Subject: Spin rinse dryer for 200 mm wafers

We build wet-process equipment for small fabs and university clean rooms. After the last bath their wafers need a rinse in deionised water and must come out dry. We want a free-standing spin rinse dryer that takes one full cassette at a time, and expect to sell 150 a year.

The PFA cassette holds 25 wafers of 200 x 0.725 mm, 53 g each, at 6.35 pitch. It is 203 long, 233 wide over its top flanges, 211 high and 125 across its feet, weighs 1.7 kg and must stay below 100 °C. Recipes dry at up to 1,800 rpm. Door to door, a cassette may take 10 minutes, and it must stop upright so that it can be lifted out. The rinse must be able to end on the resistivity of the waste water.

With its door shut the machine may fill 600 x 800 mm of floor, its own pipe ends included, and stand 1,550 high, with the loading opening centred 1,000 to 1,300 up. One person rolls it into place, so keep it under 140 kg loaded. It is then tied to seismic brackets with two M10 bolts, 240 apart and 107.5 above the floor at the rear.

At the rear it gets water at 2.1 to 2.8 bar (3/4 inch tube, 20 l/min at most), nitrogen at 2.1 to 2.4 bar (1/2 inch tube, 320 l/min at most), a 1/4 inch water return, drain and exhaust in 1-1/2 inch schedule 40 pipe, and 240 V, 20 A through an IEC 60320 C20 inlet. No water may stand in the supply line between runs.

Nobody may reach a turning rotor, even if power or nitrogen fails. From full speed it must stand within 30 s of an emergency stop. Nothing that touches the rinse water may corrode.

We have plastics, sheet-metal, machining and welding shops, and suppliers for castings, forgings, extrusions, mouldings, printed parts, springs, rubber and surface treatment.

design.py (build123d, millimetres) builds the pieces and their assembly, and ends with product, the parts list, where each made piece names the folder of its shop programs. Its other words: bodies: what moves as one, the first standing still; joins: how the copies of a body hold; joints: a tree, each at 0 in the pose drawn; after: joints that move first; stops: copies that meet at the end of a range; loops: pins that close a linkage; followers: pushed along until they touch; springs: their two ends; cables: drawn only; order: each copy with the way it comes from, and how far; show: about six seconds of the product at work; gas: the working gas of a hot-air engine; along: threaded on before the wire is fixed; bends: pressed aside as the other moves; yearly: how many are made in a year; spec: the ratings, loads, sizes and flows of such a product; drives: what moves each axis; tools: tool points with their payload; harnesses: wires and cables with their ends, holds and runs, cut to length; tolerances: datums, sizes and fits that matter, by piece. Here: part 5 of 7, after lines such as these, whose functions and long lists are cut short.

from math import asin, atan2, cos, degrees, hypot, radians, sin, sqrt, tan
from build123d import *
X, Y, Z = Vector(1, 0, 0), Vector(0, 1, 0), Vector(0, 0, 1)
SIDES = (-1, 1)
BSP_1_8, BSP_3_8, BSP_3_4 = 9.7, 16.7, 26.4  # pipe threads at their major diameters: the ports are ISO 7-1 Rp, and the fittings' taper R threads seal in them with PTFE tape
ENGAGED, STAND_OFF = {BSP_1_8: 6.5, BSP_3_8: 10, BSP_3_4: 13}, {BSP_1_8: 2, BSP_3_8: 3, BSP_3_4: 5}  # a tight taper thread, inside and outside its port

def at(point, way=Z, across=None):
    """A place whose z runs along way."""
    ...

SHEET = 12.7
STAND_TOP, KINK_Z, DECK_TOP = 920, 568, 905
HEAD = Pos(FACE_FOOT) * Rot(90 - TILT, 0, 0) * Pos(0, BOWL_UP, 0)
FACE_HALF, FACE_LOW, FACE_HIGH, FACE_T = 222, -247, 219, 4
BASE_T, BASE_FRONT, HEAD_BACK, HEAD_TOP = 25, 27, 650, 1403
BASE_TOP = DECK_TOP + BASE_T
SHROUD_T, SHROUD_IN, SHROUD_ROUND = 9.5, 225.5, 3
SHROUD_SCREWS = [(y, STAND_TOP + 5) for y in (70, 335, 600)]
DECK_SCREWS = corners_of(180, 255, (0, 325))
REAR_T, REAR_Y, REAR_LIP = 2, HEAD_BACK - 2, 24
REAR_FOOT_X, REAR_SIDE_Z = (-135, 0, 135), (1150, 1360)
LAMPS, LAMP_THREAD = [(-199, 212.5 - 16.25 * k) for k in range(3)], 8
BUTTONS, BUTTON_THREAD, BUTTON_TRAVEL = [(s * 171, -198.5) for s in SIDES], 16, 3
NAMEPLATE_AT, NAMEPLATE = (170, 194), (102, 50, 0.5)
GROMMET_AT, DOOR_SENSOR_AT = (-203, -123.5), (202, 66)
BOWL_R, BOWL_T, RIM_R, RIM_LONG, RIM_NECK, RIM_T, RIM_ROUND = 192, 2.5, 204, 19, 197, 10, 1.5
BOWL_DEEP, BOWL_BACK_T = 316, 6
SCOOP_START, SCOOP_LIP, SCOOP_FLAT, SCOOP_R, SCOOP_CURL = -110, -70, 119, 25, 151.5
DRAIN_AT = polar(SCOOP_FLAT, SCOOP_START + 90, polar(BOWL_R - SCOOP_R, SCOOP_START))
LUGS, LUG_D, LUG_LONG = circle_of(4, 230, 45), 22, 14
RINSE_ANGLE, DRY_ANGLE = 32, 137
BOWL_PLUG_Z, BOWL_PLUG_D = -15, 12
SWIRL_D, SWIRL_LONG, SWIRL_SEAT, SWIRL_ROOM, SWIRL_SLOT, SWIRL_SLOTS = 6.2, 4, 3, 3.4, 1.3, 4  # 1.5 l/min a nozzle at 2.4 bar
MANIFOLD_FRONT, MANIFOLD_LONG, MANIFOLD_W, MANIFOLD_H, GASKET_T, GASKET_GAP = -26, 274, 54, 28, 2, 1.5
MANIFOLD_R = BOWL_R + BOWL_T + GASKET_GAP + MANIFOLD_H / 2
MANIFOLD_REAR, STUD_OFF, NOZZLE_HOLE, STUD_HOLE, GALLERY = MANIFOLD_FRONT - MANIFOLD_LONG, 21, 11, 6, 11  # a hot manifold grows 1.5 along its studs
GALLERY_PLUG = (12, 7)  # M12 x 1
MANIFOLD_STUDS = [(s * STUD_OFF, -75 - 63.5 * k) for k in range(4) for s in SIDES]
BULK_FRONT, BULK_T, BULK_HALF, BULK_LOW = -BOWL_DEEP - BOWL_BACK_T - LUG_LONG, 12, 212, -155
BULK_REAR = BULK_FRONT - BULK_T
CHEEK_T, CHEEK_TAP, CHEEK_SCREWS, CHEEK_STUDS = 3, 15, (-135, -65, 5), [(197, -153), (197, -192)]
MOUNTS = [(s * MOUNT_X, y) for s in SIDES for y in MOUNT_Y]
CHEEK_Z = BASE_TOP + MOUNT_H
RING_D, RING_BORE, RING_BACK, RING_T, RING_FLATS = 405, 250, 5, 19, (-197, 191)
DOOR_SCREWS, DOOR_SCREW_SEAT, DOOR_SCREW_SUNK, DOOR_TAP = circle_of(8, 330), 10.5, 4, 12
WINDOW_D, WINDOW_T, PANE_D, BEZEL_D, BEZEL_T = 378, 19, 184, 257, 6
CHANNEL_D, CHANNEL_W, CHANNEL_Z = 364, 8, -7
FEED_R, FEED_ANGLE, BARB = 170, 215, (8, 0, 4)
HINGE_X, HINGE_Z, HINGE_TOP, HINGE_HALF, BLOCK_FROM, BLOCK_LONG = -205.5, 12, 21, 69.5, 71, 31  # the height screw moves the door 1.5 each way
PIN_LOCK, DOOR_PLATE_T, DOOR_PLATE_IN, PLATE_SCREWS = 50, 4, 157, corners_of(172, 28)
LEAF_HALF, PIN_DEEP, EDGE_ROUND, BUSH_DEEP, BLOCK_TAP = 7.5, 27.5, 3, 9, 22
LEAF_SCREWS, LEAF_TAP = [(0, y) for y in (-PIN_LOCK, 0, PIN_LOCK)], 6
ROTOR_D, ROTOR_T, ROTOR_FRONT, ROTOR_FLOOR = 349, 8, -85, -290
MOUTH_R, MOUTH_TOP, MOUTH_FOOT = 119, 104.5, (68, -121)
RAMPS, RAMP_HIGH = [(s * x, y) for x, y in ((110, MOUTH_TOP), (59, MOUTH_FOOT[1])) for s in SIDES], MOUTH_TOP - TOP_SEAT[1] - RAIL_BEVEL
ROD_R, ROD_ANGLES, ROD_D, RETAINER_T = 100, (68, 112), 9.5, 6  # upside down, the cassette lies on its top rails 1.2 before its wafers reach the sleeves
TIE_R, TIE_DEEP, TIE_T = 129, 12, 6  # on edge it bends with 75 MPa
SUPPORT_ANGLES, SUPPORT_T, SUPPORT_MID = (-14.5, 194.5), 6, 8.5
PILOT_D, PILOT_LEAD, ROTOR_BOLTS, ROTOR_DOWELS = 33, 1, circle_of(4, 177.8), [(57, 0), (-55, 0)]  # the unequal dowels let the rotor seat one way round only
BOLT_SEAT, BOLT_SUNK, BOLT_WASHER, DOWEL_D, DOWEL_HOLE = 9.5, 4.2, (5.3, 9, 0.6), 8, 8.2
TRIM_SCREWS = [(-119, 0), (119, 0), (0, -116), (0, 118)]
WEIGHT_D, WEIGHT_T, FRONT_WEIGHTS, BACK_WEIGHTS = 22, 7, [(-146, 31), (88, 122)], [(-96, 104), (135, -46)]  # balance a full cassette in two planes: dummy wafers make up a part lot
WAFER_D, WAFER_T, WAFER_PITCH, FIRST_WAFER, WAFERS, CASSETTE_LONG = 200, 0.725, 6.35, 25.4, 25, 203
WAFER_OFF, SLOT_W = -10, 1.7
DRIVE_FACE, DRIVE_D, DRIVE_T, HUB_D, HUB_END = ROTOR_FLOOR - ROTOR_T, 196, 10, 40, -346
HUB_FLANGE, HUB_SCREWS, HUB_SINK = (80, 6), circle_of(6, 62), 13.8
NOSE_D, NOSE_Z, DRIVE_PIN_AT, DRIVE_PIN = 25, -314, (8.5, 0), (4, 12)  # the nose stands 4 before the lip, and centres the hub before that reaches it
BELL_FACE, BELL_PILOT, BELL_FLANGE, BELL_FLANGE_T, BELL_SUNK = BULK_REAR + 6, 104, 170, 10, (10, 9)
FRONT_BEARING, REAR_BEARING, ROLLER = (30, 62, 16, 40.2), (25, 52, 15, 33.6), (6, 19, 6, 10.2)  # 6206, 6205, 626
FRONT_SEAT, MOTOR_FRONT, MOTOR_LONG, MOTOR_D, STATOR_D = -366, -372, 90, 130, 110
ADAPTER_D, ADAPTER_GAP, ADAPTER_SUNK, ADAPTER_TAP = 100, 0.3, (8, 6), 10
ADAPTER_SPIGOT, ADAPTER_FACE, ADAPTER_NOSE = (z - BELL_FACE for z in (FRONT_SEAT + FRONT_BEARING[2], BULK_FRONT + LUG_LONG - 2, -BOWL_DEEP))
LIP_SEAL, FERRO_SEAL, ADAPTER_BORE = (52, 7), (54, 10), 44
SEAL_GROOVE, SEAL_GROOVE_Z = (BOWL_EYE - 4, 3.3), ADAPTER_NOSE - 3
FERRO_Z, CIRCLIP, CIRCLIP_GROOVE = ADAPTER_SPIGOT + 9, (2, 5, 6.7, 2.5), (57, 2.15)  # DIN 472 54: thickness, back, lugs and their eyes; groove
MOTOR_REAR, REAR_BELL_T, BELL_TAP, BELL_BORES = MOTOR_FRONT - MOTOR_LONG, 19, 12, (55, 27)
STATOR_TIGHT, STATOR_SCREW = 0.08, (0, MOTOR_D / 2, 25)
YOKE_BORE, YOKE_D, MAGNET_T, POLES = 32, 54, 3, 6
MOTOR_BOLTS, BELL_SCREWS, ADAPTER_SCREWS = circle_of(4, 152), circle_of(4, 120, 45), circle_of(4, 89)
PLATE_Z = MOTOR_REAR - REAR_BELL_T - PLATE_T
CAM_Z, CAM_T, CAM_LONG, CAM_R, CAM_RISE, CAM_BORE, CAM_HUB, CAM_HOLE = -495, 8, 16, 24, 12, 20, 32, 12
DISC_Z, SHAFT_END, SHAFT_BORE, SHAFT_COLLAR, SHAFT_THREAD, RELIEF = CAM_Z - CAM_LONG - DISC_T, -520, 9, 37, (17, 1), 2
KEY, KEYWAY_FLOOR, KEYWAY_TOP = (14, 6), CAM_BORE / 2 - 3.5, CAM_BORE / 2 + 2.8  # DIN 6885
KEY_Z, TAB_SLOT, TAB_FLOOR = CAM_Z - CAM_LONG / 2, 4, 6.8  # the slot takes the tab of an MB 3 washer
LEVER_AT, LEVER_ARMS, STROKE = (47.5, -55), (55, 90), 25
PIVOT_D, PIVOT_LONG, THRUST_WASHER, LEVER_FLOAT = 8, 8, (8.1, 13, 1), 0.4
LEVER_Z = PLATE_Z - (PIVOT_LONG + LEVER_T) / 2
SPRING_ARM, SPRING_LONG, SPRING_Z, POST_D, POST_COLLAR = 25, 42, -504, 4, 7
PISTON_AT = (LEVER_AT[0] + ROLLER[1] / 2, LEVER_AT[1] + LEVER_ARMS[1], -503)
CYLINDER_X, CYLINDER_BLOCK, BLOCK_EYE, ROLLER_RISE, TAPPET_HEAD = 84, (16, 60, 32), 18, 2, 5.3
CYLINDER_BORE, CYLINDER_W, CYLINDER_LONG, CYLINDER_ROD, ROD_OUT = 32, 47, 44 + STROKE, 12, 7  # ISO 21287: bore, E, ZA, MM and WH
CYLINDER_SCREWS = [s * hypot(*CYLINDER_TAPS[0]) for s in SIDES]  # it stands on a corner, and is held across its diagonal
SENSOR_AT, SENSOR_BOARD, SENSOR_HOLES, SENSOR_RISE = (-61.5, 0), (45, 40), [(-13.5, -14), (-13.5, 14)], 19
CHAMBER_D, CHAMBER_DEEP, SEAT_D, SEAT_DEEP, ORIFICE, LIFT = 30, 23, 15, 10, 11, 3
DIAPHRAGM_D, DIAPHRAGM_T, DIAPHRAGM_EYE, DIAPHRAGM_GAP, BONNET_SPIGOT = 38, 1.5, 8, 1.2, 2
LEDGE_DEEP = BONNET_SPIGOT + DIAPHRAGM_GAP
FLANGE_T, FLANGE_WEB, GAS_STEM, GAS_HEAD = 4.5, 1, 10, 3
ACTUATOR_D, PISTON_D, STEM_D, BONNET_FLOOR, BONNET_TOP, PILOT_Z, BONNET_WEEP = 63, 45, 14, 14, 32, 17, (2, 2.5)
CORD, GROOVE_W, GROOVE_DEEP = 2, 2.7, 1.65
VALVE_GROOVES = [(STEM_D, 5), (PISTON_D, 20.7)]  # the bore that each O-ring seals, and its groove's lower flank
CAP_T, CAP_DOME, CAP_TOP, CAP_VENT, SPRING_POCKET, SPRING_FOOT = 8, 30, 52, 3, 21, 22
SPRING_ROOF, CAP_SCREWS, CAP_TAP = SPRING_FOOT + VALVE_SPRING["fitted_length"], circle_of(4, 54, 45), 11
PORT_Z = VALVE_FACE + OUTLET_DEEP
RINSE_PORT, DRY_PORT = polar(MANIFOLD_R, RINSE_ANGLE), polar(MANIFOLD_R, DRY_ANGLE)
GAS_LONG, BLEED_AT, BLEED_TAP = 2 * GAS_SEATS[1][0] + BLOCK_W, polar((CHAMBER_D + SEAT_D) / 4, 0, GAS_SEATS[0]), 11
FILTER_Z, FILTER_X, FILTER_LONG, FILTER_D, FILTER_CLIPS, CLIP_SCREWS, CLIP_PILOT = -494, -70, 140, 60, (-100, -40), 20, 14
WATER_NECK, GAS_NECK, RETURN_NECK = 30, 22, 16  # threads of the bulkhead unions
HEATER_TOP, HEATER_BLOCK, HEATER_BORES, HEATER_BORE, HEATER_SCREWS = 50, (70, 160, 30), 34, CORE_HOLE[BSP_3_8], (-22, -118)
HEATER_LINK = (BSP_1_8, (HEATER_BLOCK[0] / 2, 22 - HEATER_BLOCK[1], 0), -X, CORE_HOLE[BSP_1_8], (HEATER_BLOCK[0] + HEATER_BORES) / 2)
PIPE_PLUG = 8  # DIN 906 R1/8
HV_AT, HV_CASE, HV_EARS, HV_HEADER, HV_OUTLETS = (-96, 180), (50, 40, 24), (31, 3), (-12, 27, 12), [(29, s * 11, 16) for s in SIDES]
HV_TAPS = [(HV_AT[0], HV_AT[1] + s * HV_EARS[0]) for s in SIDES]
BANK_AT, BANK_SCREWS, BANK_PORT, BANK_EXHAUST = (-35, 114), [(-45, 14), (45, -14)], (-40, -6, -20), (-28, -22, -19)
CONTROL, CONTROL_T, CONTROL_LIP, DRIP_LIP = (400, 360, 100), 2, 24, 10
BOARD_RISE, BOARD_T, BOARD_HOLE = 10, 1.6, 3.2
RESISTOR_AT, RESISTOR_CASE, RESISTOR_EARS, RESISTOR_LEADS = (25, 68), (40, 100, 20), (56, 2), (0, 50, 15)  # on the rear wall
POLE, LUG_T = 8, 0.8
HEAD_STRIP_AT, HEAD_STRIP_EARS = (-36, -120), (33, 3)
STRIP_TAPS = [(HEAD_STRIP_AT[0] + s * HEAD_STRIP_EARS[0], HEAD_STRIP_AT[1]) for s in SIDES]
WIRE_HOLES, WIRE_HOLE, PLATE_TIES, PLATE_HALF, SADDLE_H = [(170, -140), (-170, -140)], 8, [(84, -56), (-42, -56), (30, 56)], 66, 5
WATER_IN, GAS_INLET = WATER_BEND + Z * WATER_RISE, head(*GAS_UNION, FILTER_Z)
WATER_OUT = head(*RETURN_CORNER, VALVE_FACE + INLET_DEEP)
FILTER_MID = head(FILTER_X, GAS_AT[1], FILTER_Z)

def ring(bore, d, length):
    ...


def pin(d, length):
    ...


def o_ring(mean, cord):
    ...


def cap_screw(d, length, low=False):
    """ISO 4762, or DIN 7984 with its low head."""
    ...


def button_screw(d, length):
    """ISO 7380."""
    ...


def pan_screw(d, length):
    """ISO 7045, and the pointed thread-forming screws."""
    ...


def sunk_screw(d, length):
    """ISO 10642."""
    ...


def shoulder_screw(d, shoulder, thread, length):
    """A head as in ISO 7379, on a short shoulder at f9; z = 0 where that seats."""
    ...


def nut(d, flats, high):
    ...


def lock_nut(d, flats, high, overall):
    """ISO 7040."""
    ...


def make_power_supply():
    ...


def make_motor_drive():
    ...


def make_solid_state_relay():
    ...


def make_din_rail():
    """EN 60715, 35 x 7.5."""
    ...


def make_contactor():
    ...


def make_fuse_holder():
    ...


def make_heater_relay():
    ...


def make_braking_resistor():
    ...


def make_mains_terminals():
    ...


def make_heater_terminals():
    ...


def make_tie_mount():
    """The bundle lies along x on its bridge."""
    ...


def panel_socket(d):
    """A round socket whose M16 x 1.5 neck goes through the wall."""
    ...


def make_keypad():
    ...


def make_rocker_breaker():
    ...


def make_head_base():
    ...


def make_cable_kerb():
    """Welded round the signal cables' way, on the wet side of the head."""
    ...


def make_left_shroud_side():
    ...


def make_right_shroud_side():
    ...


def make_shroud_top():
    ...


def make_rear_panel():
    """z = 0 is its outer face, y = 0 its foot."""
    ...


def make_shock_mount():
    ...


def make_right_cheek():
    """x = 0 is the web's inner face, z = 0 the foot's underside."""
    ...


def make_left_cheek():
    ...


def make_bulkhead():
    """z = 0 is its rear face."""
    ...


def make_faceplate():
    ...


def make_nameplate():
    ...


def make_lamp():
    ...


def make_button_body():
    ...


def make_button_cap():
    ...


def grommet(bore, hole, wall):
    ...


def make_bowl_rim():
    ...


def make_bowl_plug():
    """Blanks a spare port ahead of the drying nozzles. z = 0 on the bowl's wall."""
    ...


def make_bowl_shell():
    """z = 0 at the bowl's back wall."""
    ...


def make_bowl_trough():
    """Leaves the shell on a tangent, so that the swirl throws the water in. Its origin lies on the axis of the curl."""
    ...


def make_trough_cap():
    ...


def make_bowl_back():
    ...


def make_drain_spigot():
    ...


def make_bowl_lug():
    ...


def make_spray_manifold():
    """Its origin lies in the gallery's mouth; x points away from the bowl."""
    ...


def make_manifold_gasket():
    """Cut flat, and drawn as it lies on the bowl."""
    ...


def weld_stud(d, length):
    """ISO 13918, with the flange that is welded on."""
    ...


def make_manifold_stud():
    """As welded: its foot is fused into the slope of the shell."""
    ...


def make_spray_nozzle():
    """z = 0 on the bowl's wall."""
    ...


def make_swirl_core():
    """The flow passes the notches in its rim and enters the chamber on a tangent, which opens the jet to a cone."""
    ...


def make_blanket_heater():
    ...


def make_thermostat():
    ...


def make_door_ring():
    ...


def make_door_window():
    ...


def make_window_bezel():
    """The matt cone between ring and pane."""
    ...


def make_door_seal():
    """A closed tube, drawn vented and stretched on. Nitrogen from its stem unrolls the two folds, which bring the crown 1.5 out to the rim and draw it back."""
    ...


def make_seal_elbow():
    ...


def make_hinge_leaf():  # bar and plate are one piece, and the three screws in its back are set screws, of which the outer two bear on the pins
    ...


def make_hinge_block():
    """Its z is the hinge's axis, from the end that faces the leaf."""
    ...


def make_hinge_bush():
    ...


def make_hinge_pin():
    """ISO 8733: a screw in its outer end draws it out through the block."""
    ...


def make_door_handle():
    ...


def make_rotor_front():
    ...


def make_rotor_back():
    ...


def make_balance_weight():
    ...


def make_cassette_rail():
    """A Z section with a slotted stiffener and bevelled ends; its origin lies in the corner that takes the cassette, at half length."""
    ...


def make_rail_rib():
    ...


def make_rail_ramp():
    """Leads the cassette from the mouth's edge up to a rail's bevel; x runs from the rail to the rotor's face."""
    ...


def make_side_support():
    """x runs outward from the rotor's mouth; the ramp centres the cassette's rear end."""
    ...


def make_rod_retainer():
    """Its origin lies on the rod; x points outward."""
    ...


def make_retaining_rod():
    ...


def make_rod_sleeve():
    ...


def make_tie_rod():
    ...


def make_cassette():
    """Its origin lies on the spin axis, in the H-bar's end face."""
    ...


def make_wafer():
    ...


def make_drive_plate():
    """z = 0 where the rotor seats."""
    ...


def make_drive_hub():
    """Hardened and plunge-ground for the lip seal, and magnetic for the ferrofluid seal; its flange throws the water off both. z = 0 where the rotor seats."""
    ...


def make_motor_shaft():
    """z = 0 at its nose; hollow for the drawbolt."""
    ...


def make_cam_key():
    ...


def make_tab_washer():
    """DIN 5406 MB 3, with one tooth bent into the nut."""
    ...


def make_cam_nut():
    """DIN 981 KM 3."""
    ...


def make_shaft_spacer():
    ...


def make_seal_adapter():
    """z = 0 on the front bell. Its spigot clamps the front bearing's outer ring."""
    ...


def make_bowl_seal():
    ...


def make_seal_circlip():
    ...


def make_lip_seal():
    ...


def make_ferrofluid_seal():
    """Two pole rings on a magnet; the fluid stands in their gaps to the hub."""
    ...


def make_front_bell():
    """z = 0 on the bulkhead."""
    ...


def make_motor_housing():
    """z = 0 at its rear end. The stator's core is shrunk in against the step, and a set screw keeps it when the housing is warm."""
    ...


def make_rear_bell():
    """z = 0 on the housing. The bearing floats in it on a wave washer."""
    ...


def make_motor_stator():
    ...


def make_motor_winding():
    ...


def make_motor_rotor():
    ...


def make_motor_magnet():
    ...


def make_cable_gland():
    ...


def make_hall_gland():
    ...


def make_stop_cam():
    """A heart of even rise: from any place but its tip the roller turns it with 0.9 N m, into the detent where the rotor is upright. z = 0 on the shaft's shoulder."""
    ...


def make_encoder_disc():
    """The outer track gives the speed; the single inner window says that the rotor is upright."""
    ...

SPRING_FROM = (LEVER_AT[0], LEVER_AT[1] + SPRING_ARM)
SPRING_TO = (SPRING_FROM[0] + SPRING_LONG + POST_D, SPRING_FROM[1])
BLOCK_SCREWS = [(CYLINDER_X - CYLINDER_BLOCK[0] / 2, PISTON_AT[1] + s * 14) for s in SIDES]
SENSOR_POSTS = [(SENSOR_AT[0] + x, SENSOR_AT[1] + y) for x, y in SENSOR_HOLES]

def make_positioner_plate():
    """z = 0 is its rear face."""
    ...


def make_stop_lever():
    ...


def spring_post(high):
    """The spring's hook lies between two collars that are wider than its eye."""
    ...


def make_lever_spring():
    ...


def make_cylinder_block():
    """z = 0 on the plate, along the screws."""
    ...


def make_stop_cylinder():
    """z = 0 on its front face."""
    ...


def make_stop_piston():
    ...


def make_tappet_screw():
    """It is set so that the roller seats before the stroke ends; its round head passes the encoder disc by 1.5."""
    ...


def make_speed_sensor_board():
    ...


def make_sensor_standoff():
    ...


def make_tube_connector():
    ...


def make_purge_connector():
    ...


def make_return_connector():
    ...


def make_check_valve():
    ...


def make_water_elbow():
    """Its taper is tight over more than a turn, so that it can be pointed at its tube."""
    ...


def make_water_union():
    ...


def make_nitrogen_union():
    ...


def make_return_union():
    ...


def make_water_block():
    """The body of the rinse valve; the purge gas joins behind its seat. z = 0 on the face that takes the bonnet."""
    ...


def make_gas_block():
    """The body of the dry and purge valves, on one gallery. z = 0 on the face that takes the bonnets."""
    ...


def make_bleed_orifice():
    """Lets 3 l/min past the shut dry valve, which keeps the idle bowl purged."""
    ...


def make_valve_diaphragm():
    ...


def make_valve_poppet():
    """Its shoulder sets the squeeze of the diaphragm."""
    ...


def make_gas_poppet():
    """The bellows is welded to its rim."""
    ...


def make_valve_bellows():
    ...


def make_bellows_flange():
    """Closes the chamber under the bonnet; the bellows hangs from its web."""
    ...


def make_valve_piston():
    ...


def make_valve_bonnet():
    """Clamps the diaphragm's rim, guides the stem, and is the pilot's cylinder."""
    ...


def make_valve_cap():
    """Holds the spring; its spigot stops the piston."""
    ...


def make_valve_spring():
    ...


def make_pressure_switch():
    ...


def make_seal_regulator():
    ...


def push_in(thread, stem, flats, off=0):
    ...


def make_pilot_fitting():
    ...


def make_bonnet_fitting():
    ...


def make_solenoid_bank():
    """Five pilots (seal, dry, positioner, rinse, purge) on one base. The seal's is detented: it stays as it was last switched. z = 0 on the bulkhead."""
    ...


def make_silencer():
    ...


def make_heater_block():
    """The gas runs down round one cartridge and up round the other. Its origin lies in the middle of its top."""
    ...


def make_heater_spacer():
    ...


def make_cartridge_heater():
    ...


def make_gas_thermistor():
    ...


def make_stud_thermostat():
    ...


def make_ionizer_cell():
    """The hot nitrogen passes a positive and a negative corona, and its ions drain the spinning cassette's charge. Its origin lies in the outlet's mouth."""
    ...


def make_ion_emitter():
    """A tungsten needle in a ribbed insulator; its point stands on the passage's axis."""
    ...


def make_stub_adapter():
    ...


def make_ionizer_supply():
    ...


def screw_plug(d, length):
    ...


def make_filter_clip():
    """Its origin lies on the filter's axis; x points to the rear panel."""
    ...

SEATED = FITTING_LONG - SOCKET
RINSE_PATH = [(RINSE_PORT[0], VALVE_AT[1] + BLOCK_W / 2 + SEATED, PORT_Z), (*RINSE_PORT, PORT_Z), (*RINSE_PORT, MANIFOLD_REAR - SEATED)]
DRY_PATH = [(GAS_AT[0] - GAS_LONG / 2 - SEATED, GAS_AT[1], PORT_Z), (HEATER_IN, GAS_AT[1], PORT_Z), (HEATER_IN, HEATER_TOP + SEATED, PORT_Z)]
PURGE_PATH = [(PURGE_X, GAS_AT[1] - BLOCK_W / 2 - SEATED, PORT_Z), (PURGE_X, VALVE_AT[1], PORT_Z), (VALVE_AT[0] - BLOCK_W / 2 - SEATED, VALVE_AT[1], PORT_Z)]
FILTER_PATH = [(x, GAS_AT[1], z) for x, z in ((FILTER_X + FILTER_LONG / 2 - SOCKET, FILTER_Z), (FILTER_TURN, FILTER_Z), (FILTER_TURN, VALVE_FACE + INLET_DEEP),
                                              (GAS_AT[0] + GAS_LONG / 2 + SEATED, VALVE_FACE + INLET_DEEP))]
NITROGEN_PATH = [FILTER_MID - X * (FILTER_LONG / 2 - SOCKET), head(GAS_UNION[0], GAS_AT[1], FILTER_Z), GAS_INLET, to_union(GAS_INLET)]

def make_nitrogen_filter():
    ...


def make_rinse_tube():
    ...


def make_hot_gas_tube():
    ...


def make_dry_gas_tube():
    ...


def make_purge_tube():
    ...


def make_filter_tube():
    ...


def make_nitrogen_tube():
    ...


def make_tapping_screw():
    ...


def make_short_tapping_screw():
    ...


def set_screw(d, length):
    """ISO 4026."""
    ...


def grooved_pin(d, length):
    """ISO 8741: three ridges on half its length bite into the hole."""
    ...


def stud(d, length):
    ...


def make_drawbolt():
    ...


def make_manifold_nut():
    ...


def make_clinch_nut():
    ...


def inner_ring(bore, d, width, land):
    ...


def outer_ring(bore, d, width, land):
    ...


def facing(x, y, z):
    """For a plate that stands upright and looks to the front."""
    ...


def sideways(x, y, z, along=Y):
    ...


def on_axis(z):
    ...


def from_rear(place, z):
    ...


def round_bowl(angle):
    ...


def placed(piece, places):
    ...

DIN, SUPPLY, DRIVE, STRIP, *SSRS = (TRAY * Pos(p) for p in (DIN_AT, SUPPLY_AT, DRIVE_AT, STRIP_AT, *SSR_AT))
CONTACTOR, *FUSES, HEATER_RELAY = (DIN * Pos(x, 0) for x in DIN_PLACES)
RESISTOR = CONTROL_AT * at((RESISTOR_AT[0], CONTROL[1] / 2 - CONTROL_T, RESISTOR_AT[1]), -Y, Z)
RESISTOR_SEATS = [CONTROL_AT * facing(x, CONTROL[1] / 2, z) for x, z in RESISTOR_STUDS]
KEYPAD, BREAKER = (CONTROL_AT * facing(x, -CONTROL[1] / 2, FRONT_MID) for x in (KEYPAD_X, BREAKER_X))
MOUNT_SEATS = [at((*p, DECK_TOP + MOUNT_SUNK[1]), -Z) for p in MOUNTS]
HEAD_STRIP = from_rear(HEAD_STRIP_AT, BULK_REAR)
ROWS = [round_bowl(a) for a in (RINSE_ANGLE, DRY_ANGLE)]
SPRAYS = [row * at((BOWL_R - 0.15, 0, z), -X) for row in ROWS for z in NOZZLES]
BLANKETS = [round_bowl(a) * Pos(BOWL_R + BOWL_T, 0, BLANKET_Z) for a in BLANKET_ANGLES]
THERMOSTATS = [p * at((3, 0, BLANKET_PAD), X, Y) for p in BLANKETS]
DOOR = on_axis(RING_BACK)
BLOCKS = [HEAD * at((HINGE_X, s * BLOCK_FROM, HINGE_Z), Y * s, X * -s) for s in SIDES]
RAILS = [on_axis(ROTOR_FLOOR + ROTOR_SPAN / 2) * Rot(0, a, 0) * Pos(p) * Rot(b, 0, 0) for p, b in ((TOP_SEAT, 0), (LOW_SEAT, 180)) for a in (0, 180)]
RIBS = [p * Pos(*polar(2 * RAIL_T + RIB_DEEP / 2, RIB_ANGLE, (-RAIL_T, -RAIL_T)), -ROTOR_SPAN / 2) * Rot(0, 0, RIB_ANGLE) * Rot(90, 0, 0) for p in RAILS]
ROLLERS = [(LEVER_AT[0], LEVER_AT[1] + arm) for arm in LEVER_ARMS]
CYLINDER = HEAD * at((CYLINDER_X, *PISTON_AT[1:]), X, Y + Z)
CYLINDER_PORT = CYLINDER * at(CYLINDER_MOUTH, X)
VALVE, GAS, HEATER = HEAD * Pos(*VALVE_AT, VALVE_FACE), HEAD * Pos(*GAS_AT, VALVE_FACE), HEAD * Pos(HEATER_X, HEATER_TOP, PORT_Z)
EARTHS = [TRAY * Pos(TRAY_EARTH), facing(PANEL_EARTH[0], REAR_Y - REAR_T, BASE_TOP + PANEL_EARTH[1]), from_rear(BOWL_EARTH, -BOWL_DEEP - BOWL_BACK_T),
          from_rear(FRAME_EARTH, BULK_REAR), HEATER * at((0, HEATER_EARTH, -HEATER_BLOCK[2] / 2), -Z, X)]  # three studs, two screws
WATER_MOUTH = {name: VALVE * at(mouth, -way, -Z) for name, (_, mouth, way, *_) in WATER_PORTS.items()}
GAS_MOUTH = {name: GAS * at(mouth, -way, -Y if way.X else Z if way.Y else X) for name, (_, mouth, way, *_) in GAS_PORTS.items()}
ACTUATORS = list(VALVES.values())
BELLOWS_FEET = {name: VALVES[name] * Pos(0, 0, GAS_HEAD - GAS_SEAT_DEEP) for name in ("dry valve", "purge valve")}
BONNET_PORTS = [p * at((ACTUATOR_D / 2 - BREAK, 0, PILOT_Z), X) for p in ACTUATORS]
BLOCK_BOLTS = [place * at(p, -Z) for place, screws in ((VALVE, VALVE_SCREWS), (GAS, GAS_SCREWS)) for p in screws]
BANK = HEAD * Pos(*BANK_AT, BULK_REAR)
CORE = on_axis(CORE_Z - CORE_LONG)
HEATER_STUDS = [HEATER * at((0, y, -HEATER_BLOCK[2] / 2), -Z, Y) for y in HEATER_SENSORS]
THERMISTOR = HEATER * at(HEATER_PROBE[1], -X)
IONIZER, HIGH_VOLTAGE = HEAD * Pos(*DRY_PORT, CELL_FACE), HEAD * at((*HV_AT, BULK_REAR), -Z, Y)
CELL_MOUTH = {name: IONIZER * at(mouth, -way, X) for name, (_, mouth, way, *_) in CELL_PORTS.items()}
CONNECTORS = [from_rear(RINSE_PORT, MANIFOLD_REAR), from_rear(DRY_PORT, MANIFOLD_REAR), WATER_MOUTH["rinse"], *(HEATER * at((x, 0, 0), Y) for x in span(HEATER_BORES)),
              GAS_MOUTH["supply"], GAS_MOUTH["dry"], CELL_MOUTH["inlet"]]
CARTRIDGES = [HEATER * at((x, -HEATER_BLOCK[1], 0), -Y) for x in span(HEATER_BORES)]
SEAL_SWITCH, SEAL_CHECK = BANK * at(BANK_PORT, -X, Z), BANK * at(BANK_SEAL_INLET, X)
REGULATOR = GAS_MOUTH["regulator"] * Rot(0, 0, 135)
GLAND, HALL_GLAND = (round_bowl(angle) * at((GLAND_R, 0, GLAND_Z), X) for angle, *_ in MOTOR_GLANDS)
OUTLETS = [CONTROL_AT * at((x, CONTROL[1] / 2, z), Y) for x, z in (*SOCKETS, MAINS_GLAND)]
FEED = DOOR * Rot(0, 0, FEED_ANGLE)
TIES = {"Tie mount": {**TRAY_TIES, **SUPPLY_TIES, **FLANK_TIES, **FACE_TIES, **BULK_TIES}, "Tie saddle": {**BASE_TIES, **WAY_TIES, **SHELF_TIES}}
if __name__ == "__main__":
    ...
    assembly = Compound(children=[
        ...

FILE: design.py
        SUPPLY * make_power_supply(),  # Power supply-1
        DRIVE * make_motor_drive(),  # Motor drive-1
        *placed(make_solid_state_relay(), SSRS),  # Solid-state relay
        DIN * make_din_rail(),  # DIN rail-1
        CONTACTOR * make_contactor(),  # Contactor-1
        *placed(make_fuse_holder(), FUSES),  # Fuse holder
        HEATER_RELAY * make_heater_relay(),  # Heater relay-1
        RESISTOR * make_braking_resistor(),  # Braking resistor-1
        *placed(stud(4, 12), RESISTOR_SEATS),  # Resistor stud
        *placed(nut(4, 7, 3.2), [p * Pos(0, 0, CONTROL_T + RESISTOR_EARS[1]) for p in RESISTOR_SEATS]),  # Resistor nut
        STRIP * make_mains_terminals(),  # Mains terminals-1
        KEYPAD * make_keypad(),  # Keypad-1
        BREAKER * make_rocker_breaker(),  # Rocker breaker-1
        *placed(stud(4, 12), [EARTHS[0] * Pos(0, 0, -CONTROL_T), EARTHS[1] * Pos(0, 0, -REAR_T)]),  # Earth stud
        EARTHS[2] * stud(4, 10),  # Bowl earth stud-1
        *placed(ring(4.3, 8, LUG_T), EARTHS),  # Earth washer
        *placed(nut(4, 7, 3.2), [p * Pos(0, 0, LUG_T) for p in EARTHS[:3]]),  # Earth nut
        *placed(pan_screw(4, 8), [p * Pos(0, 0, LUG_T) for p in EARTHS[3:]]),  # Earth screw
        HEAD_STRIP * make_heater_terminals(),  # Heater terminals-1
        *placed(pan_screw(4, 12), [from_rear(p, BULK_REAR - HEAD_STRIP_EARS[1]) for p in STRIP_TAPS]),  # Terminal screw
        *placed(grommet(4, WIRE_HOLE, BULK_T), [from_rear(p, BULK_REAR) for p in WIRE_HOLES]),  # Bulkhead grommet
        *placed(make_tie_mount(), TIES["Tie mount"].values()),  # Tie mount
        *placed(make_tie_mount(), TIES["Tie saddle"].values()),  # Tie saddle
        OUTLETS[0] * panel_socket(17),  # Heater socket-1
        OUTLETS[1] * panel_socket(17),  # Motor socket-1
        OUTLETS[2] * panel_socket(17),  # Signal socket-1
        OUTLETS[3] * panel_socket(17),  # Panel socket-1
        OUTLETS[4] * panel_socket(12),  # Probe socket-1
        OUTLETS[5] * panel_socket(12),  # Hall socket-1
        OUTLETS[6] * panel_socket(12),  # Sensor socket-1
        OUTLETS[-1] * make_cable_gland(),  # Mains gland-1
        *placed(nut(16, 19, 3), [p * at((0, 0, -CONTROL_T), -Z) for p in OUTLETS]),  # Socket nut
        Pos(0, 0, DECK_TOP) * make_head_base(),  # Head base-1
        Pos(0, 0, BASE_TOP) * make_cable_kerb(),  # Cable kerb-1
        *placed(make_tapping_screw(), [at((*p, DECK_TOP - SHEET), -Z) for p in DECK_SCREWS]),  # Deck screw
        sideways(-SHROUD_IN - SHROUD_T, 0, DECK_TOP) * make_left_shroud_side(),  # Left shroud side-1
        sideways(SHROUD_IN, 0, DECK_TOP) * make_right_shroud_side(),  # Right shroud side-1
        Pos(0, HEAD_BACK, HEAD_TOP - SHROUD_T) * make_shroud_top(),  # Shroud top-1
        *placed(make_tapping_screw(), [at((s * (SHROUD_IN + SHROUD_T), *p), X * s) for s in SIDES for p in SHROUD_SCREWS]),  # Shroud screw
        facing(0, REAR_Y, BASE_TOP) * make_rear_panel(),  # Rear panel-1
        *placed(make_tapping_screw(), [Pos(x, REAR_Y - 15, BASE_TOP + REAR_T) for x in REAR_FOOT_X]),  # Rear foot screw
        *placed(make_clinch_nut(), [at((s * (SHROUD_IN - REAR_T), REAR_Y - 15, z), X * -s) for s in SIDES for z in REAR_SIDE_Z]),  # Rear clinch nut
        *placed(button_screw(4, 16), [at((s * (SHROUD_IN + SHROUD_T), REAR_Y - 15, z), X * s) for s in SIDES for z in REAR_SIDE_Z]),  # Rear side screw
        *placed(make_shock_mount(), [Pos(*p, BASE_TOP) for p in MOUNTS]),  # Shock mount
        *placed(ring(8.4, 16, 1.6), MOUNT_SEATS),  # Mount washer
        *placed(cap_screw(8, 20), [p * Pos(0, 0, 1.6) for p in MOUNT_SEATS]),  # Mount screw
        *placed(lock_nut(8, 13, 6.8, 9.2), [Pos(*p, CHEEK_Z + CHEEK_T) for p in MOUNTS]),  # Mount nut
        Pos(-BULK_HALF, 0, CHEEK_Z) * make_left_cheek(),  # Left cheek-1
        Pos(BULK_HALF, 0, CHEEK_Z) * make_right_cheek(),  # Right cheek-1
        on_axis(BULK_REAR) * make_bulkhead(),  # Bulkhead-1
        *placed(button_screw(6, 16), [HEAD * at((s * (BULK_HALF + CHEEK_T), y, BULK_FRONT - BULK_T / 2), X * s) for s in SIDES for y in CHEEK_SCREWS]),  # Cheek screw
        *placed(weld_stud(5, 12), [from_rear((s * x, y), -FACE_T) for s in SIDES for x, y in CHEEK_STUDS]),  # Cheek stud
        *placed(ring(5.3, 10, 1), [from_rear((s * x, y), -FACE_T - CHEEK_T) for s in SIDES for x, y in CHEEK_STUDS]),  # Cheek washer
        *placed(lock_nut(5, 8, 4.7, 6.2), [from_rear((s * x, y), -FACE_T - CHEEK_T - 1) for s in SIDES for x, y in CHEEK_STUDS]),  # Cheek nut
        on_axis(-FACE_T) * make_faceplate(),  # Faceplate-1
        HEAD * Pos(NAMEPLATE_AT) * make_nameplate(),  # Nameplate-1
        HEAD * Pos(LAMPS[0]) * make_lamp(),  # Heater lamp-1
        HEAD * Pos(LAMPS[1]) * make_lamp(),  # Power lamp-1
        HEAD * Pos(LAMPS[2]) * make_lamp(),  # Seal lamp-1
        *placed(nut(LAMP_THREAD, 10, 3), [from_rear(p, -FACE_T) for p in LAMPS]),  # Lamp nut
        *placed(make_button_body(), [HEAD * Pos(p) for p in BUTTONS]),  # Button body
        HEAD * Pos(BUTTONS[0]) * make_button_cap(),  # Start button-1
        HEAD * Pos(BUTTONS[1]) * make_button_cap(),  # Stop button-1
        *placed(nut(BUTTON_THREAD, 20, 4), [from_rear(p, -FACE_T) for p in BUTTONS]),  # Button nut
        HEAD * Pos(GROMMET_AT) * grommet(3, 6.4, FACE_T),  # Grommet-1
        from_rear(DOOR_SENSOR_AT, -0.5) * stud(5, 28),  # Door sensor-1
        from_rear(DOOR_SENSOR_AT, -FACE_T) * nut(5, 7, 2.5),  # Sensor nut-1
        HEAD * make_bowl_rim(),  # Bowl rim-1
        round_bowl(DRY_ANGLE) * at((BOWL_R, 0, BOWL_PLUG_Z), -X) * make_bowl_plug(),  # Bowl plug-1
        on_axis(-BOWL_DEEP) * make_bowl_shell(),  # Bowl shell-1
        on_axis(-BOWL_DEEP) * Pos(DRAIN_AT) * Rot(0, 0, SCOOP_START) * make_bowl_trough(),  # Bowl trough-1
        on_axis(-RIM_LONG) * make_trough_cap(),  # Trough cap-1
        on_axis(-BOWL_DEEP - BOWL_BACK_T) * make_bowl_back(),  # Bowl back-1
        from_rear(DRAIN_AT, -BOWL_DEEP - BOWL_BACK_T) * make_drain_spigot(),  # Drain spigot-1
        *placed(make_bowl_lug(), [on_axis(BULK_FRONT) * Pos(p) for p in LUGS]),  # Bowl lug
        *placed(cap_screw(8, 25), [from_rear(p, BULK_REAR) for p in LUGS]),  # Lug screw
        *placed(make_spray_manifold(), [row * Pos(MANIFOLD_R, 0, MANIFOLD_REAR) for row in ROWS]),  # Spray manifold
        *placed(screw_plug(GALLERY_PLUG[0], 6), [row * Pos(MANIFOLD_R, 0, MANIFOLD_FRONT + 0.5) for row in ROWS]),  # Manifold plug
        *placed(make_manifold_gasket(), [row * Pos(BOWL_R + BOWL_T, 0, MANIFOLD_REAR) for row in ROWS]),  # Manifold gasket
        *placed(make_manifold_stud(), [row * at((sqrt((BOWL_R + BOWL_T) ** 2 - y ** 2), y, z), X, Y * y) for row in ROWS for y, z in MANIFOLD_STUDS]),  # Manifold stud
        *placed(make_manifold_nut(), [row * at((MANIFOLD_R + MANIFOLD_H / 2, *p), X) for row in ROWS for p in MANIFOLD_STUDS]),  # Manifold nut
        *placed(make_spray_nozzle(), SPRAYS),  # Spray nozzle
        *placed(make_swirl_core(), [p * Pos(0, 0, SWIRL_SEAT - SWIRL_LONG) for p in SPRAYS]),  # Swirl core
        *placed(make_blanket_heater(), BLANKETS),  # Blanket heater
        *placed(make_thermostat(), THERMOSTATS),  # Thermostat
        DOOR * make_door_ring(),  # Door ring-1
        DOOR * make_door_window(),  # Door window-1
        DOOR * Pos(0, 0, -BEZEL_T) * make_window_bezel(),  # Window bezel-1
        FEED * Pos(0, 0, CHANNEL_Z - RING_BACK) * make_door_seal(),  # Door seal-1
        FEED * Pos(FEED_R, 0) * make_seal_elbow(),  # Seal elbow-1
        *placed(pan_screw(5, 25), [DOOR * Pos(*p, RING_T - DOOR_SCREW_SUNK) for p in DOOR_SCREWS]),  # Door screw
        DOOR * Pos(HINGE_X, 0) * make_hinge_leaf(),  # Hinge leaf-1
        *placed(set_screw(4, 4), [DOOR * Pos(HINGE_X, 0) * at(p, -Z) for p in LEAF_SCREWS]),  # Leaf screw
        DOOR * Pos(RING_FLATS[1], 0) * make_door_handle(),  # Door handle-1
        *placed(sunk_screw(4, 12), [DOOR * at((*p, 0.12), -Z) for p in PLATE_SCREWS]),  # Door plate screw
        *placed(make_hinge_block(), BLOCKS),  # Hinge block
        *placed(make_hinge_bush(), [p * Pos(0, 0, BUSH_DEEP - 8) for p in BLOCKS]),  # Hinge bush
        *placed(make_hinge_pin(), [p * Pos(0, 0, HINGE_HALF - BLOCK_FROM - PIN_DEEP) for p in BLOCKS]),  # Hinge pin
        *placed(button_screw(4, 5), [HEAD * at((HINGE_X - 8, s * PIN_LOCK, HINGE_Z), -X) for s in SIDES]),  # Pin lock screw
        BLOCKS[0] * Pos(0, 0, BLOCK_LONG + 5) * set_screw(8, 25),  # Height screw-1
        BLOCKS[0] * Pos(0, 0, BLOCK_LONG) * nut(8, 13, 4),  # Jam nut-1
        BLOCKS[1] * Pos(0, 0, BLOCK_LONG + 0.2) * set_screw(8, 20),  # Hinge cap screw-1
        on_axis(ROTOR_FRONT - ROTOR_T) * make_rotor_front(),  # Rotor front-1
        on_axis(DRIVE_FACE) * make_rotor_back(),  # Rotor back-1
        *placed(make_cassette_rail(), RAILS),  # Cassette rail
        *placed(make_rail_rib(), RIBS),  # Rail rib
        *placed(make_rail_ramp(), [HEAD * at((x, y, ROTOR_FRONT - ROTOR_T), X * y, Z) for x, y in RAMPS]),  # Rail ramp
        *placed(make_side_support(), [round_bowl(a) * Pos(MOUTH_R, 0, ROTOR_FLOOR) * Rot(90, 0, 0) for a in SUPPORT_ANGLES]),  # Side support
        *placed(make_rod_retainer(), [round_bowl(a) * Pos(ROD_R, 0, ROTOR_FRONT - ROTOR_T) for a in ROD_ANGLES]),  # Rod retainer
        *placed(make_retaining_rod(), [round_bowl(a) * Pos(ROD_R, 0, DRIVE_FACE) for a in ROD_ANGLES]),  # Retaining rod
        *placed(make_rod_sleeve(), [round_bowl(a) * Pos(ROD_R, 0, ROTOR_FLOOR + 2.5) for a in ROD_ANGLES]),  # Rod sleeve
        round_bowl(90) * Pos(TIE_R, 0, ROTOR_FLOOR) * Rot(90, 0, 0) * make_tie_rod(),  # Tie rod-1

        *placed(make_balance_weight(), [from_rear(p, z) for places, z in ((FRONT_WEIGHTS, ROTOR_FRONT - ROTOR_T), (BACK_WEIGHTS, DRIVE_FACE)) for p in places]),  # Balance weight
        *placed(button_screw(4, 5), [on_axis(ROTOR_FLOOR) * Pos(p) for p in TRIM_SCREWS]),  # Trim screw
        *placed(ring(*BOLT_WASHER), [on_axis(ROTOR_FLOOR - BOLT_SUNK) * Pos(p) for p in ROTOR_BOLTS]),  # Rotor lock washer
        *placed(cap_screw(5, 12, low=True), [on_axis(ROTOR_FLOOR - BOLT_SUNK + BOLT_WASHER[2]) * Pos(p) for p in ROTOR_BOLTS]),  # Rotor bolt
        on_axis(ROTOR_FLOOR) * make_cassette(),  # Cassette-1
        *placed(make_wafer(), [on_axis(ROTOR_FLOOR + FIRST_WAFER + k * WAFER_PITCH - SLOT_W / 2) * Pos(0, WAFER_OFF) for k in range(WAFERS)]),  # Wafer
        on_axis(DRIVE_FACE) * make_drive_plate(),  # Drive plate-1
        on_axis(DRIVE_FACE) * make_drive_hub(),  # Drive hub-1
        *placed(sunk_screw(6, 16), [on_axis(DRIVE_FACE - 0.18) * Pos(p) for p in HUB_SCREWS]),  # Hub screw
        *placed(grooved_pin(DOWEL_D, 16), [on_axis(ROTOR_FLOOR - 16.5) * Pos(p) for p in ROTOR_DOWELS]),  # Rotor dowel
        on_axis(NOSE_Z) * make_motor_shaft(),  # Motor shaft-1
        on_axis(NOSE_Z - DRIVE_PIN[1] / 2) * Pos(DRIVE_PIN_AT) * pin(*DRIVE_PIN),  # Drive pin-1
        from_rear((0, 0), SHAFT_END - 12) * make_drawbolt(),  # Drawbolt-1
        from_rear((0, 0), SHAFT_END) * ring(8.4, 16, 1.6),  # Drawbolt washer-1
        from_rear((0, 0), SHAFT_END - 1.6) * lock_nut(8, 13, 6.8, 9.2),  # Drawbolt nut-1
        on_axis(FRONT_SEAT + FRONT_BEARING[2]) * make_shaft_spacer(),  # Shaft spacer-1
        on_axis(BELL_FACE) * make_seal_adapter(),  # Seal adapter-1
        *placed(cap_screw(4, 20), [on_axis(BELL_FACE + ADAPTER_FACE - ADAPTER_SUNK[1]) * Pos(p) for p in ADAPTER_SCREWS]),  # Adapter screw
        on_axis(BELL_FACE + SEAL_GROOVE_Z) * make_bowl_seal(),  # Bowl seal-1
        on_axis(-BOWL_DEEP - LIP_SEAL[1] - 1) * make_lip_seal(),  # Lip seal-1
        on_axis(BELL_FACE + FERRO_Z) * make_ferrofluid_seal(),  # Ferrofluid seal-1
        from_rear((0, 0), BELL_FACE + FERRO_Z) * make_seal_circlip(),  # Seal circlip-1
        on_axis(BULK_REAR) * make_front_bell(),  # Front bell-1
        on_axis(MOTOR_REAR) * make_motor_housing(),  # Motor housing-1
        on_axis(MOTOR_REAR) * make_rear_bell(),  # Rear bell-1
        CORE * make_motor_stator(),  # Motor stator-1
        on_axis(MOTOR_REAR) * at(STATOR_SCREW, Y) * set_screw(5, 10),  # Stator screw-1
        CORE * make_motor_winding(),  # Motor winding-1
        CORE * make_motor_rotor(),  # Motor rotor-1
        *placed(make_motor_magnet(), [CORE * Rot(0, 0, 360 / POLES * k) for k in range(POLES)]),  # Motor magnet
        GLAND * make_cable_gland(),  # Motor gland-1
        HALL_GLAND * make_hall_gland(),  # Hall gland-1
        on_axis(FRONT_SEAT) * inner_ring(*FRONT_BEARING),  # Front bearing inner-1
        on_axis(FRONT_SEAT) * outer_ring(*FRONT_BEARING),  # Front bearing outer-1
        on_axis(MOTOR_REAR - REAR_BEARING[2]) * inner_ring(*REAR_BEARING),  # Rear bearing inner-1
        on_axis(MOTOR_REAR - REAR_BEARING[2]) * outer_ring(*REAR_BEARING),  # Rear bearing outer-1
        on_axis(MOTOR_REAR - REAR_BEARING[2] - 1) * ring(44, 51.5, 1),  # Preload washer-1
        *placed(cap_screw(5, 25), [on_axis(BULK_REAR - BELL_SUNK[1]) * Pos(p) for p in BELL_SCREWS]),  # Front bell screw
        *placed(sunk_screw(5, 35), [from_rear(p, PLATE_Z + 0.1) for p in BELL_SCREWS]),  # Rear bell screw
        *placed(cap_screw(6, 20), [from_rear(p, BULK_REAR - BELL_FLANGE_T) for p in MOTOR_BOLTS]),  # Motor bolt
        on_axis(CAM_Z) * make_stop_cam(),  # Stop cam-1
        HEAD * at((-KEYWAY_FLOOR, 0, KEY_Z), -X, Z) * make_cam_key(),  # Cam key-1
        on_axis(DISC_Z) * make_encoder_disc(),  # Encoder disc-1
        from_rear((0, 0), DISC_Z) * make_tab_washer(),  # Tab washer-1
        from_rear((0, 0), DISC_Z - 1) * make_cam_nut(),  # Cam nut-1
        on_axis(PLATE_Z) * make_positioner_plate(),  # Positioner plate-1
        on_axis(LEVER_Z) * Pos(LEVER_AT) * make_stop_lever(),  # Stop lever-1
        from_rear(LEVER_AT, PLATE_Z) * shoulder_screw(PIVOT_D, PIVOT_LONG, 6, 6),  # Lever pivot-1
        *placed(ring(*THRUST_WASHER), [from_rear(LEVER_AT, z) for z in (PLATE_Z, PLATE_Z - PIVOT_LONG + THRUST_WASHER[2])]),  # Thrust washer
        *placed(ring(6.1, 10, ROLLER_RISE), [from_rear(p, LEVER_Z) for p in ROLLERS]),  # Roller shim
        *placed(inner_ring(*ROLLER), [from_rear(p, LEVER_Z - ROLLER_RISE) for p in ROLLERS]),  # Roller inner
        *placed(outer_ring(*ROLLER), [from_rear(p, LEVER_Z - ROLLER_RISE) for p in ROLLERS]),  # Roller outer
        *placed(button_screw(6, 14), [from_rear(p, LEVER_Z - ROLLER_RISE - ROLLER[2]) for p in ROLLERS]),  # Roller screw
        from_rear(SPRING_FROM, LEVER_Z) * spring_post(LEVER_Z - SPRING_Z),  # Lever anchor-1
        from_rear(SPRING_TO, PLATE_Z) * spring_post(PLATE_Z - SPRING_Z),  # Plate anchor-1
        HEAD * at((SPRING_FROM[0] + POST_D / 2, SPRING_FROM[1], SPRING_Z), X) * make_lever_spring(),  # Lever spring-1
        on_axis(PLATE_Z) * Pos(BLOCK_SCREWS[0][0], PISTON_AT[1]) * make_cylinder_block(),  # Cylinder block-1
        *placed(ring(5.3, 10, 1), [from_rear(p, PLATE_Z - CYLINDER_BLOCK[2]) for p in BLOCK_SCREWS]),  # Block washer
        *placed(cap_screw(5, 40), [from_rear(p, PLATE_Z - CYLINDER_BLOCK[2] - 1) for p in BLOCK_SCREWS]),  # Block screw
        CYLINDER * make_stop_cylinder(),  # Stop cylinder-1
        CYLINDER * make_stop_piston(),  # Stop piston-1
        HEAD * at(Vector(PISTON_AT) + X * TAPPET_HEAD, -X) * make_tappet_screw(),  # Tappet screw-1
        CYLINDER * at((0, 0, -ROD_OUT), -Z) * nut(8, 13, 4),  # Tappet nut-1
        *placed(cap_screw(6, 30), [HEAD * at((CYLINDER_X - CYLINDER_BLOCK[0], PISTON_AT[1] + y, PISTON_AT[2]), -X) for y in CYLINDER_SCREWS]),  # Cylinder screw
        *placed(make_sensor_standoff(), [from_rear(p, PLATE_Z) for p in SENSOR_POSTS]),  # Sensor standoff
        HEAD * at((*SENSOR_AT, PLATE_Z - SENSOR_RISE), -Z, X) * make_speed_sensor_board(),  # Speed sensor board-1
        *placed(pan_screw(3, 6), [from_rear(p, PLATE_Z - SENSOR_RISE - BOARD_T) for p in SENSOR_POSTS]),  # Sensor screw
        VALVE * make_water_block(),  # Water block-1
        GAS * make_gas_block(),  # Gas block-1
        *placed(ring(5.3, 10, 1), BLOCK_BOLTS),  # Valve washer
        *placed(cap_screw(5, 70), [p * Pos(0, 0, 1) for p in BLOCK_BOLTS]),  # Valve screw
        GAS * at((*BLEED_AT, CHAMBER_DEEP), -Z) * make_bleed_orifice(),  # Bleed orifice-1
        ACTUATORS[0] * Pos(0, 0, -SEAT_DEEP) * make_valve_poppet(),  # Valve poppet-1
        ACTUATORS[0] * Pos(0, 0, (DIAPHRAGM_GAP - DIAPHRAGM_T) / 2 - LEDGE_DEEP) * make_valve_diaphragm(),  # Valve diaphragm-1
        *placed(make_gas_poppet(), [p * Pos(0, 0, -GAS_HEAD) for p in BELLOWS_FEET.values()]),  # Gas poppet
        *placed(make_valve_bellows(), BELLOWS_FEET.values()),  # Valve bellows
        *placed(make_bellows_flange(), [p * Pos(0, 0, -BONNET_SPIGOT - FLANGE_T) for p in ACTUATORS[1:]]),  # Bellows flange
        *placed(o_ring(DIAPHRAGM_D - GROOVE_DEEP, CORD), [p * Pos(0, 0, -BONNET_SPIGOT - FLANGE_T / 2) for p in ACTUATORS[1:]]),  # Flange seal
        *placed(make_valve_bonnet(), ACTUATORS),  # Valve bonnet
        *placed(make_valve_piston(), ACTUATORS),  # Valve piston
        *placed(o_ring(STEM_D - GROOVE_DEEP, CORD), [p * Pos(0, 0, VALVE_GROOVES[0][1] + GROOVE_W / 2) for p in ACTUATORS]),  # Stem seal
        *placed(o_ring(PISTON_D - GROOVE_DEEP, CORD), [p * Pos(0, 0, VALVE_GROOVES[1][1] + GROOVE_W / 2) for p in ACTUATORS]),  # Piston seal
        *placed(make_valve_spring(), [p * Pos(0, 0, SPRING_FOOT) for p in ACTUATORS]),  # Valve spring
        *placed(make_valve_cap(), ACTUATORS),  # Valve cap
        *placed(ring(4.3, 9, 0.8), [p * Pos(*h, BONNET_TOP + CAP_T) for p in ACTUATORS for h in CAP_SCREWS]),  # Bonnet washer
        *placed(cap_screw(4, 50), [p * Pos(*h, BONNET_TOP + CAP_T + 0.8) for p in ACTUATORS for h in CAP_SCREWS]),  # Bonnet screw
        *placed(make_bonnet_fitting(), BONNET_PORTS),  # Bonnet fitting
        WATER_MOUTH["supply"] * make_water_elbow(),  # Water elbow-1
        WATER_MOUTH["purge"] * make_check_valve(),  # Check valve-1
        WATER_MOUTH["return"] * make_return_connector(),  # Return connector-1
        *placed(make_tube_connector(), CONNECTORS),  # Tube connector
        GAS_MOUTH["purge"] * make_purge_connector(),  # Purge connector-1
        REGULATOR * make_seal_regulator(),  # Seal regulator-1
        GAS_MOUTH["switch"] * make_pressure_switch(),  # Supply pressure switch-1
        GAS_MOUTH["flow"] * make_pressure_switch(),  # Flow pressure switch-1
        *placed(make_pilot_fitting(), [GAS_MOUTH["pilot"], CYLINDER_PORT]),  # Pilot fitting
        BANK * make_solenoid_bank(),  # Solenoid bank-1
        *placed(cap_screw(5, 16), [BANK * at((*p, -6), -Z) for p in BANK_SCREWS]),  # Bank screw
        BANK * at(BANK_EXHAUST, -Y) * make_silencer(),  # Silencer-1
        SEAL_SWITCH * make_pressure_switch(),  # Seal pressure switch-1
        SEAL_CHECK * push_in(5, 7, 10),  # Seal check valve-1
        HEATER * make_heater_block(),  # Heater block-1
        *placed(make_heater_spacer(), [HEATER * Pos(0, y, HEATER_BLOCK[2] / 2) for y in HEATER_SCREWS]),  # Heater spacer
        *placed(cap_screw(5, 70), [HEATER * at((0, y, -HEATER_BLOCK[2] / 2), -Z) for y in HEATER_SCREWS]),  # Heater screw
        *placed(make_cartridge_heater(), CARTRIDGES),  # Cartridge heater
        HEATER_STUDS[0] * make_stud_thermostat(),  # Gas thermostat-1
        HEATER_STUDS[1] * make_stud_thermostat(),  # Heater cut-out-1
        THERMISTOR * make_gas_thermistor(),  # Gas thermistor-1
        HEATER * at(HEATER_LINK[1], X) * Pos(0, 0, PIPE_PLUG - ENGAGED[BSP_1_8]) * screw_plug(BSP_1_8, PIPE_PLUG),  # Pipe plug-1
        IONIZER * make_ionizer_cell(),  # Ionizer cell-1
        *placed(make_ion_emitter(), [CELL_MOUTH[f"emitter {k}"] for k in (1, 2)]),  # Ion emitter
        CELL_MOUTH["outlet"] * make_stub_adapter(),  # Stub adapter-1
        HIGH_VOLTAGE * make_ionizer_supply(),  # Ionizer supply-1
        *placed(pan_screw(4, 12), [from_rear(p, BULK_REAR - HV_EARS[1]) for p in HV_TAPS]),  # Ionizer screw
        at(FILTER_MID, X) * make_nitrogen_filter(),  # Nitrogen filter-1
        *placed(make_filter_clip(), [sideways(x, FILTER_MID.Y, FILTER_MID.Z) for x in FILTER_CLIPS]),  # Filter clip
        *placed(make_short_tapping_screw(), [at((x, REAR_Y, FILTER_MID.Z + s * CLIP_SCREWS), Y) for x in FILTER_CLIPS for s in SIDES]),  # Clip screw
        facing(WATER_IN.X, REAR_Y - REAR_T, WATER_IN.Z) * make_water_union(),  # Water union-1
        facing(GAS_INLET.X, REAR_Y - REAR_T, GAS_INLET.Z) * make_nitrogen_union(),  # Nitrogen union-1
        facing(WATER_OUT.X, REAR_Y - REAR_T, WATER_OUT.Z) * make_return_union(),  # Return union-1
        at((WATER_IN.X, REAR_Y, WATER_IN.Z), Y) * nut(WATER_NECK, 36, 7),  # Water union nut-1
        at((GAS_INLET.X, REAR_Y, GAS_INLET.Z), Y) * nut(GAS_NECK, 28, 7),  # Nitrogen union nut-1
        at((WATER_OUT.X, REAR_Y, WATER_OUT.Z), Y) * nut(RETURN_NECK, 22, 7),  # Return union nut-1
        HEAD * Pos(RINSE_PATH[0]) * make_rinse_tube(),  # Rinse tube-1
        HEAD * at((DRY_PORT[0], HEATER_TOP + SEATED, PORT_Z), Y) * make_hot_gas_tube(),  # Hot gas tube-1
        HEAD * Pos(DRY_PATH[0]) * make_dry_gas_tube(),  # Dry gas tube-1
        HEAD * Pos(PURGE_PATH[0]) * make_purge_tube(),  # Purge tube-1
        HEAD * Pos(FILTER_PATH[0]) * make_filter_tube(),  # Filter tube-1
        Pos(NITROGEN_PATH[0]) * make_nitrogen_tube(),  # Nitrogen tube-1
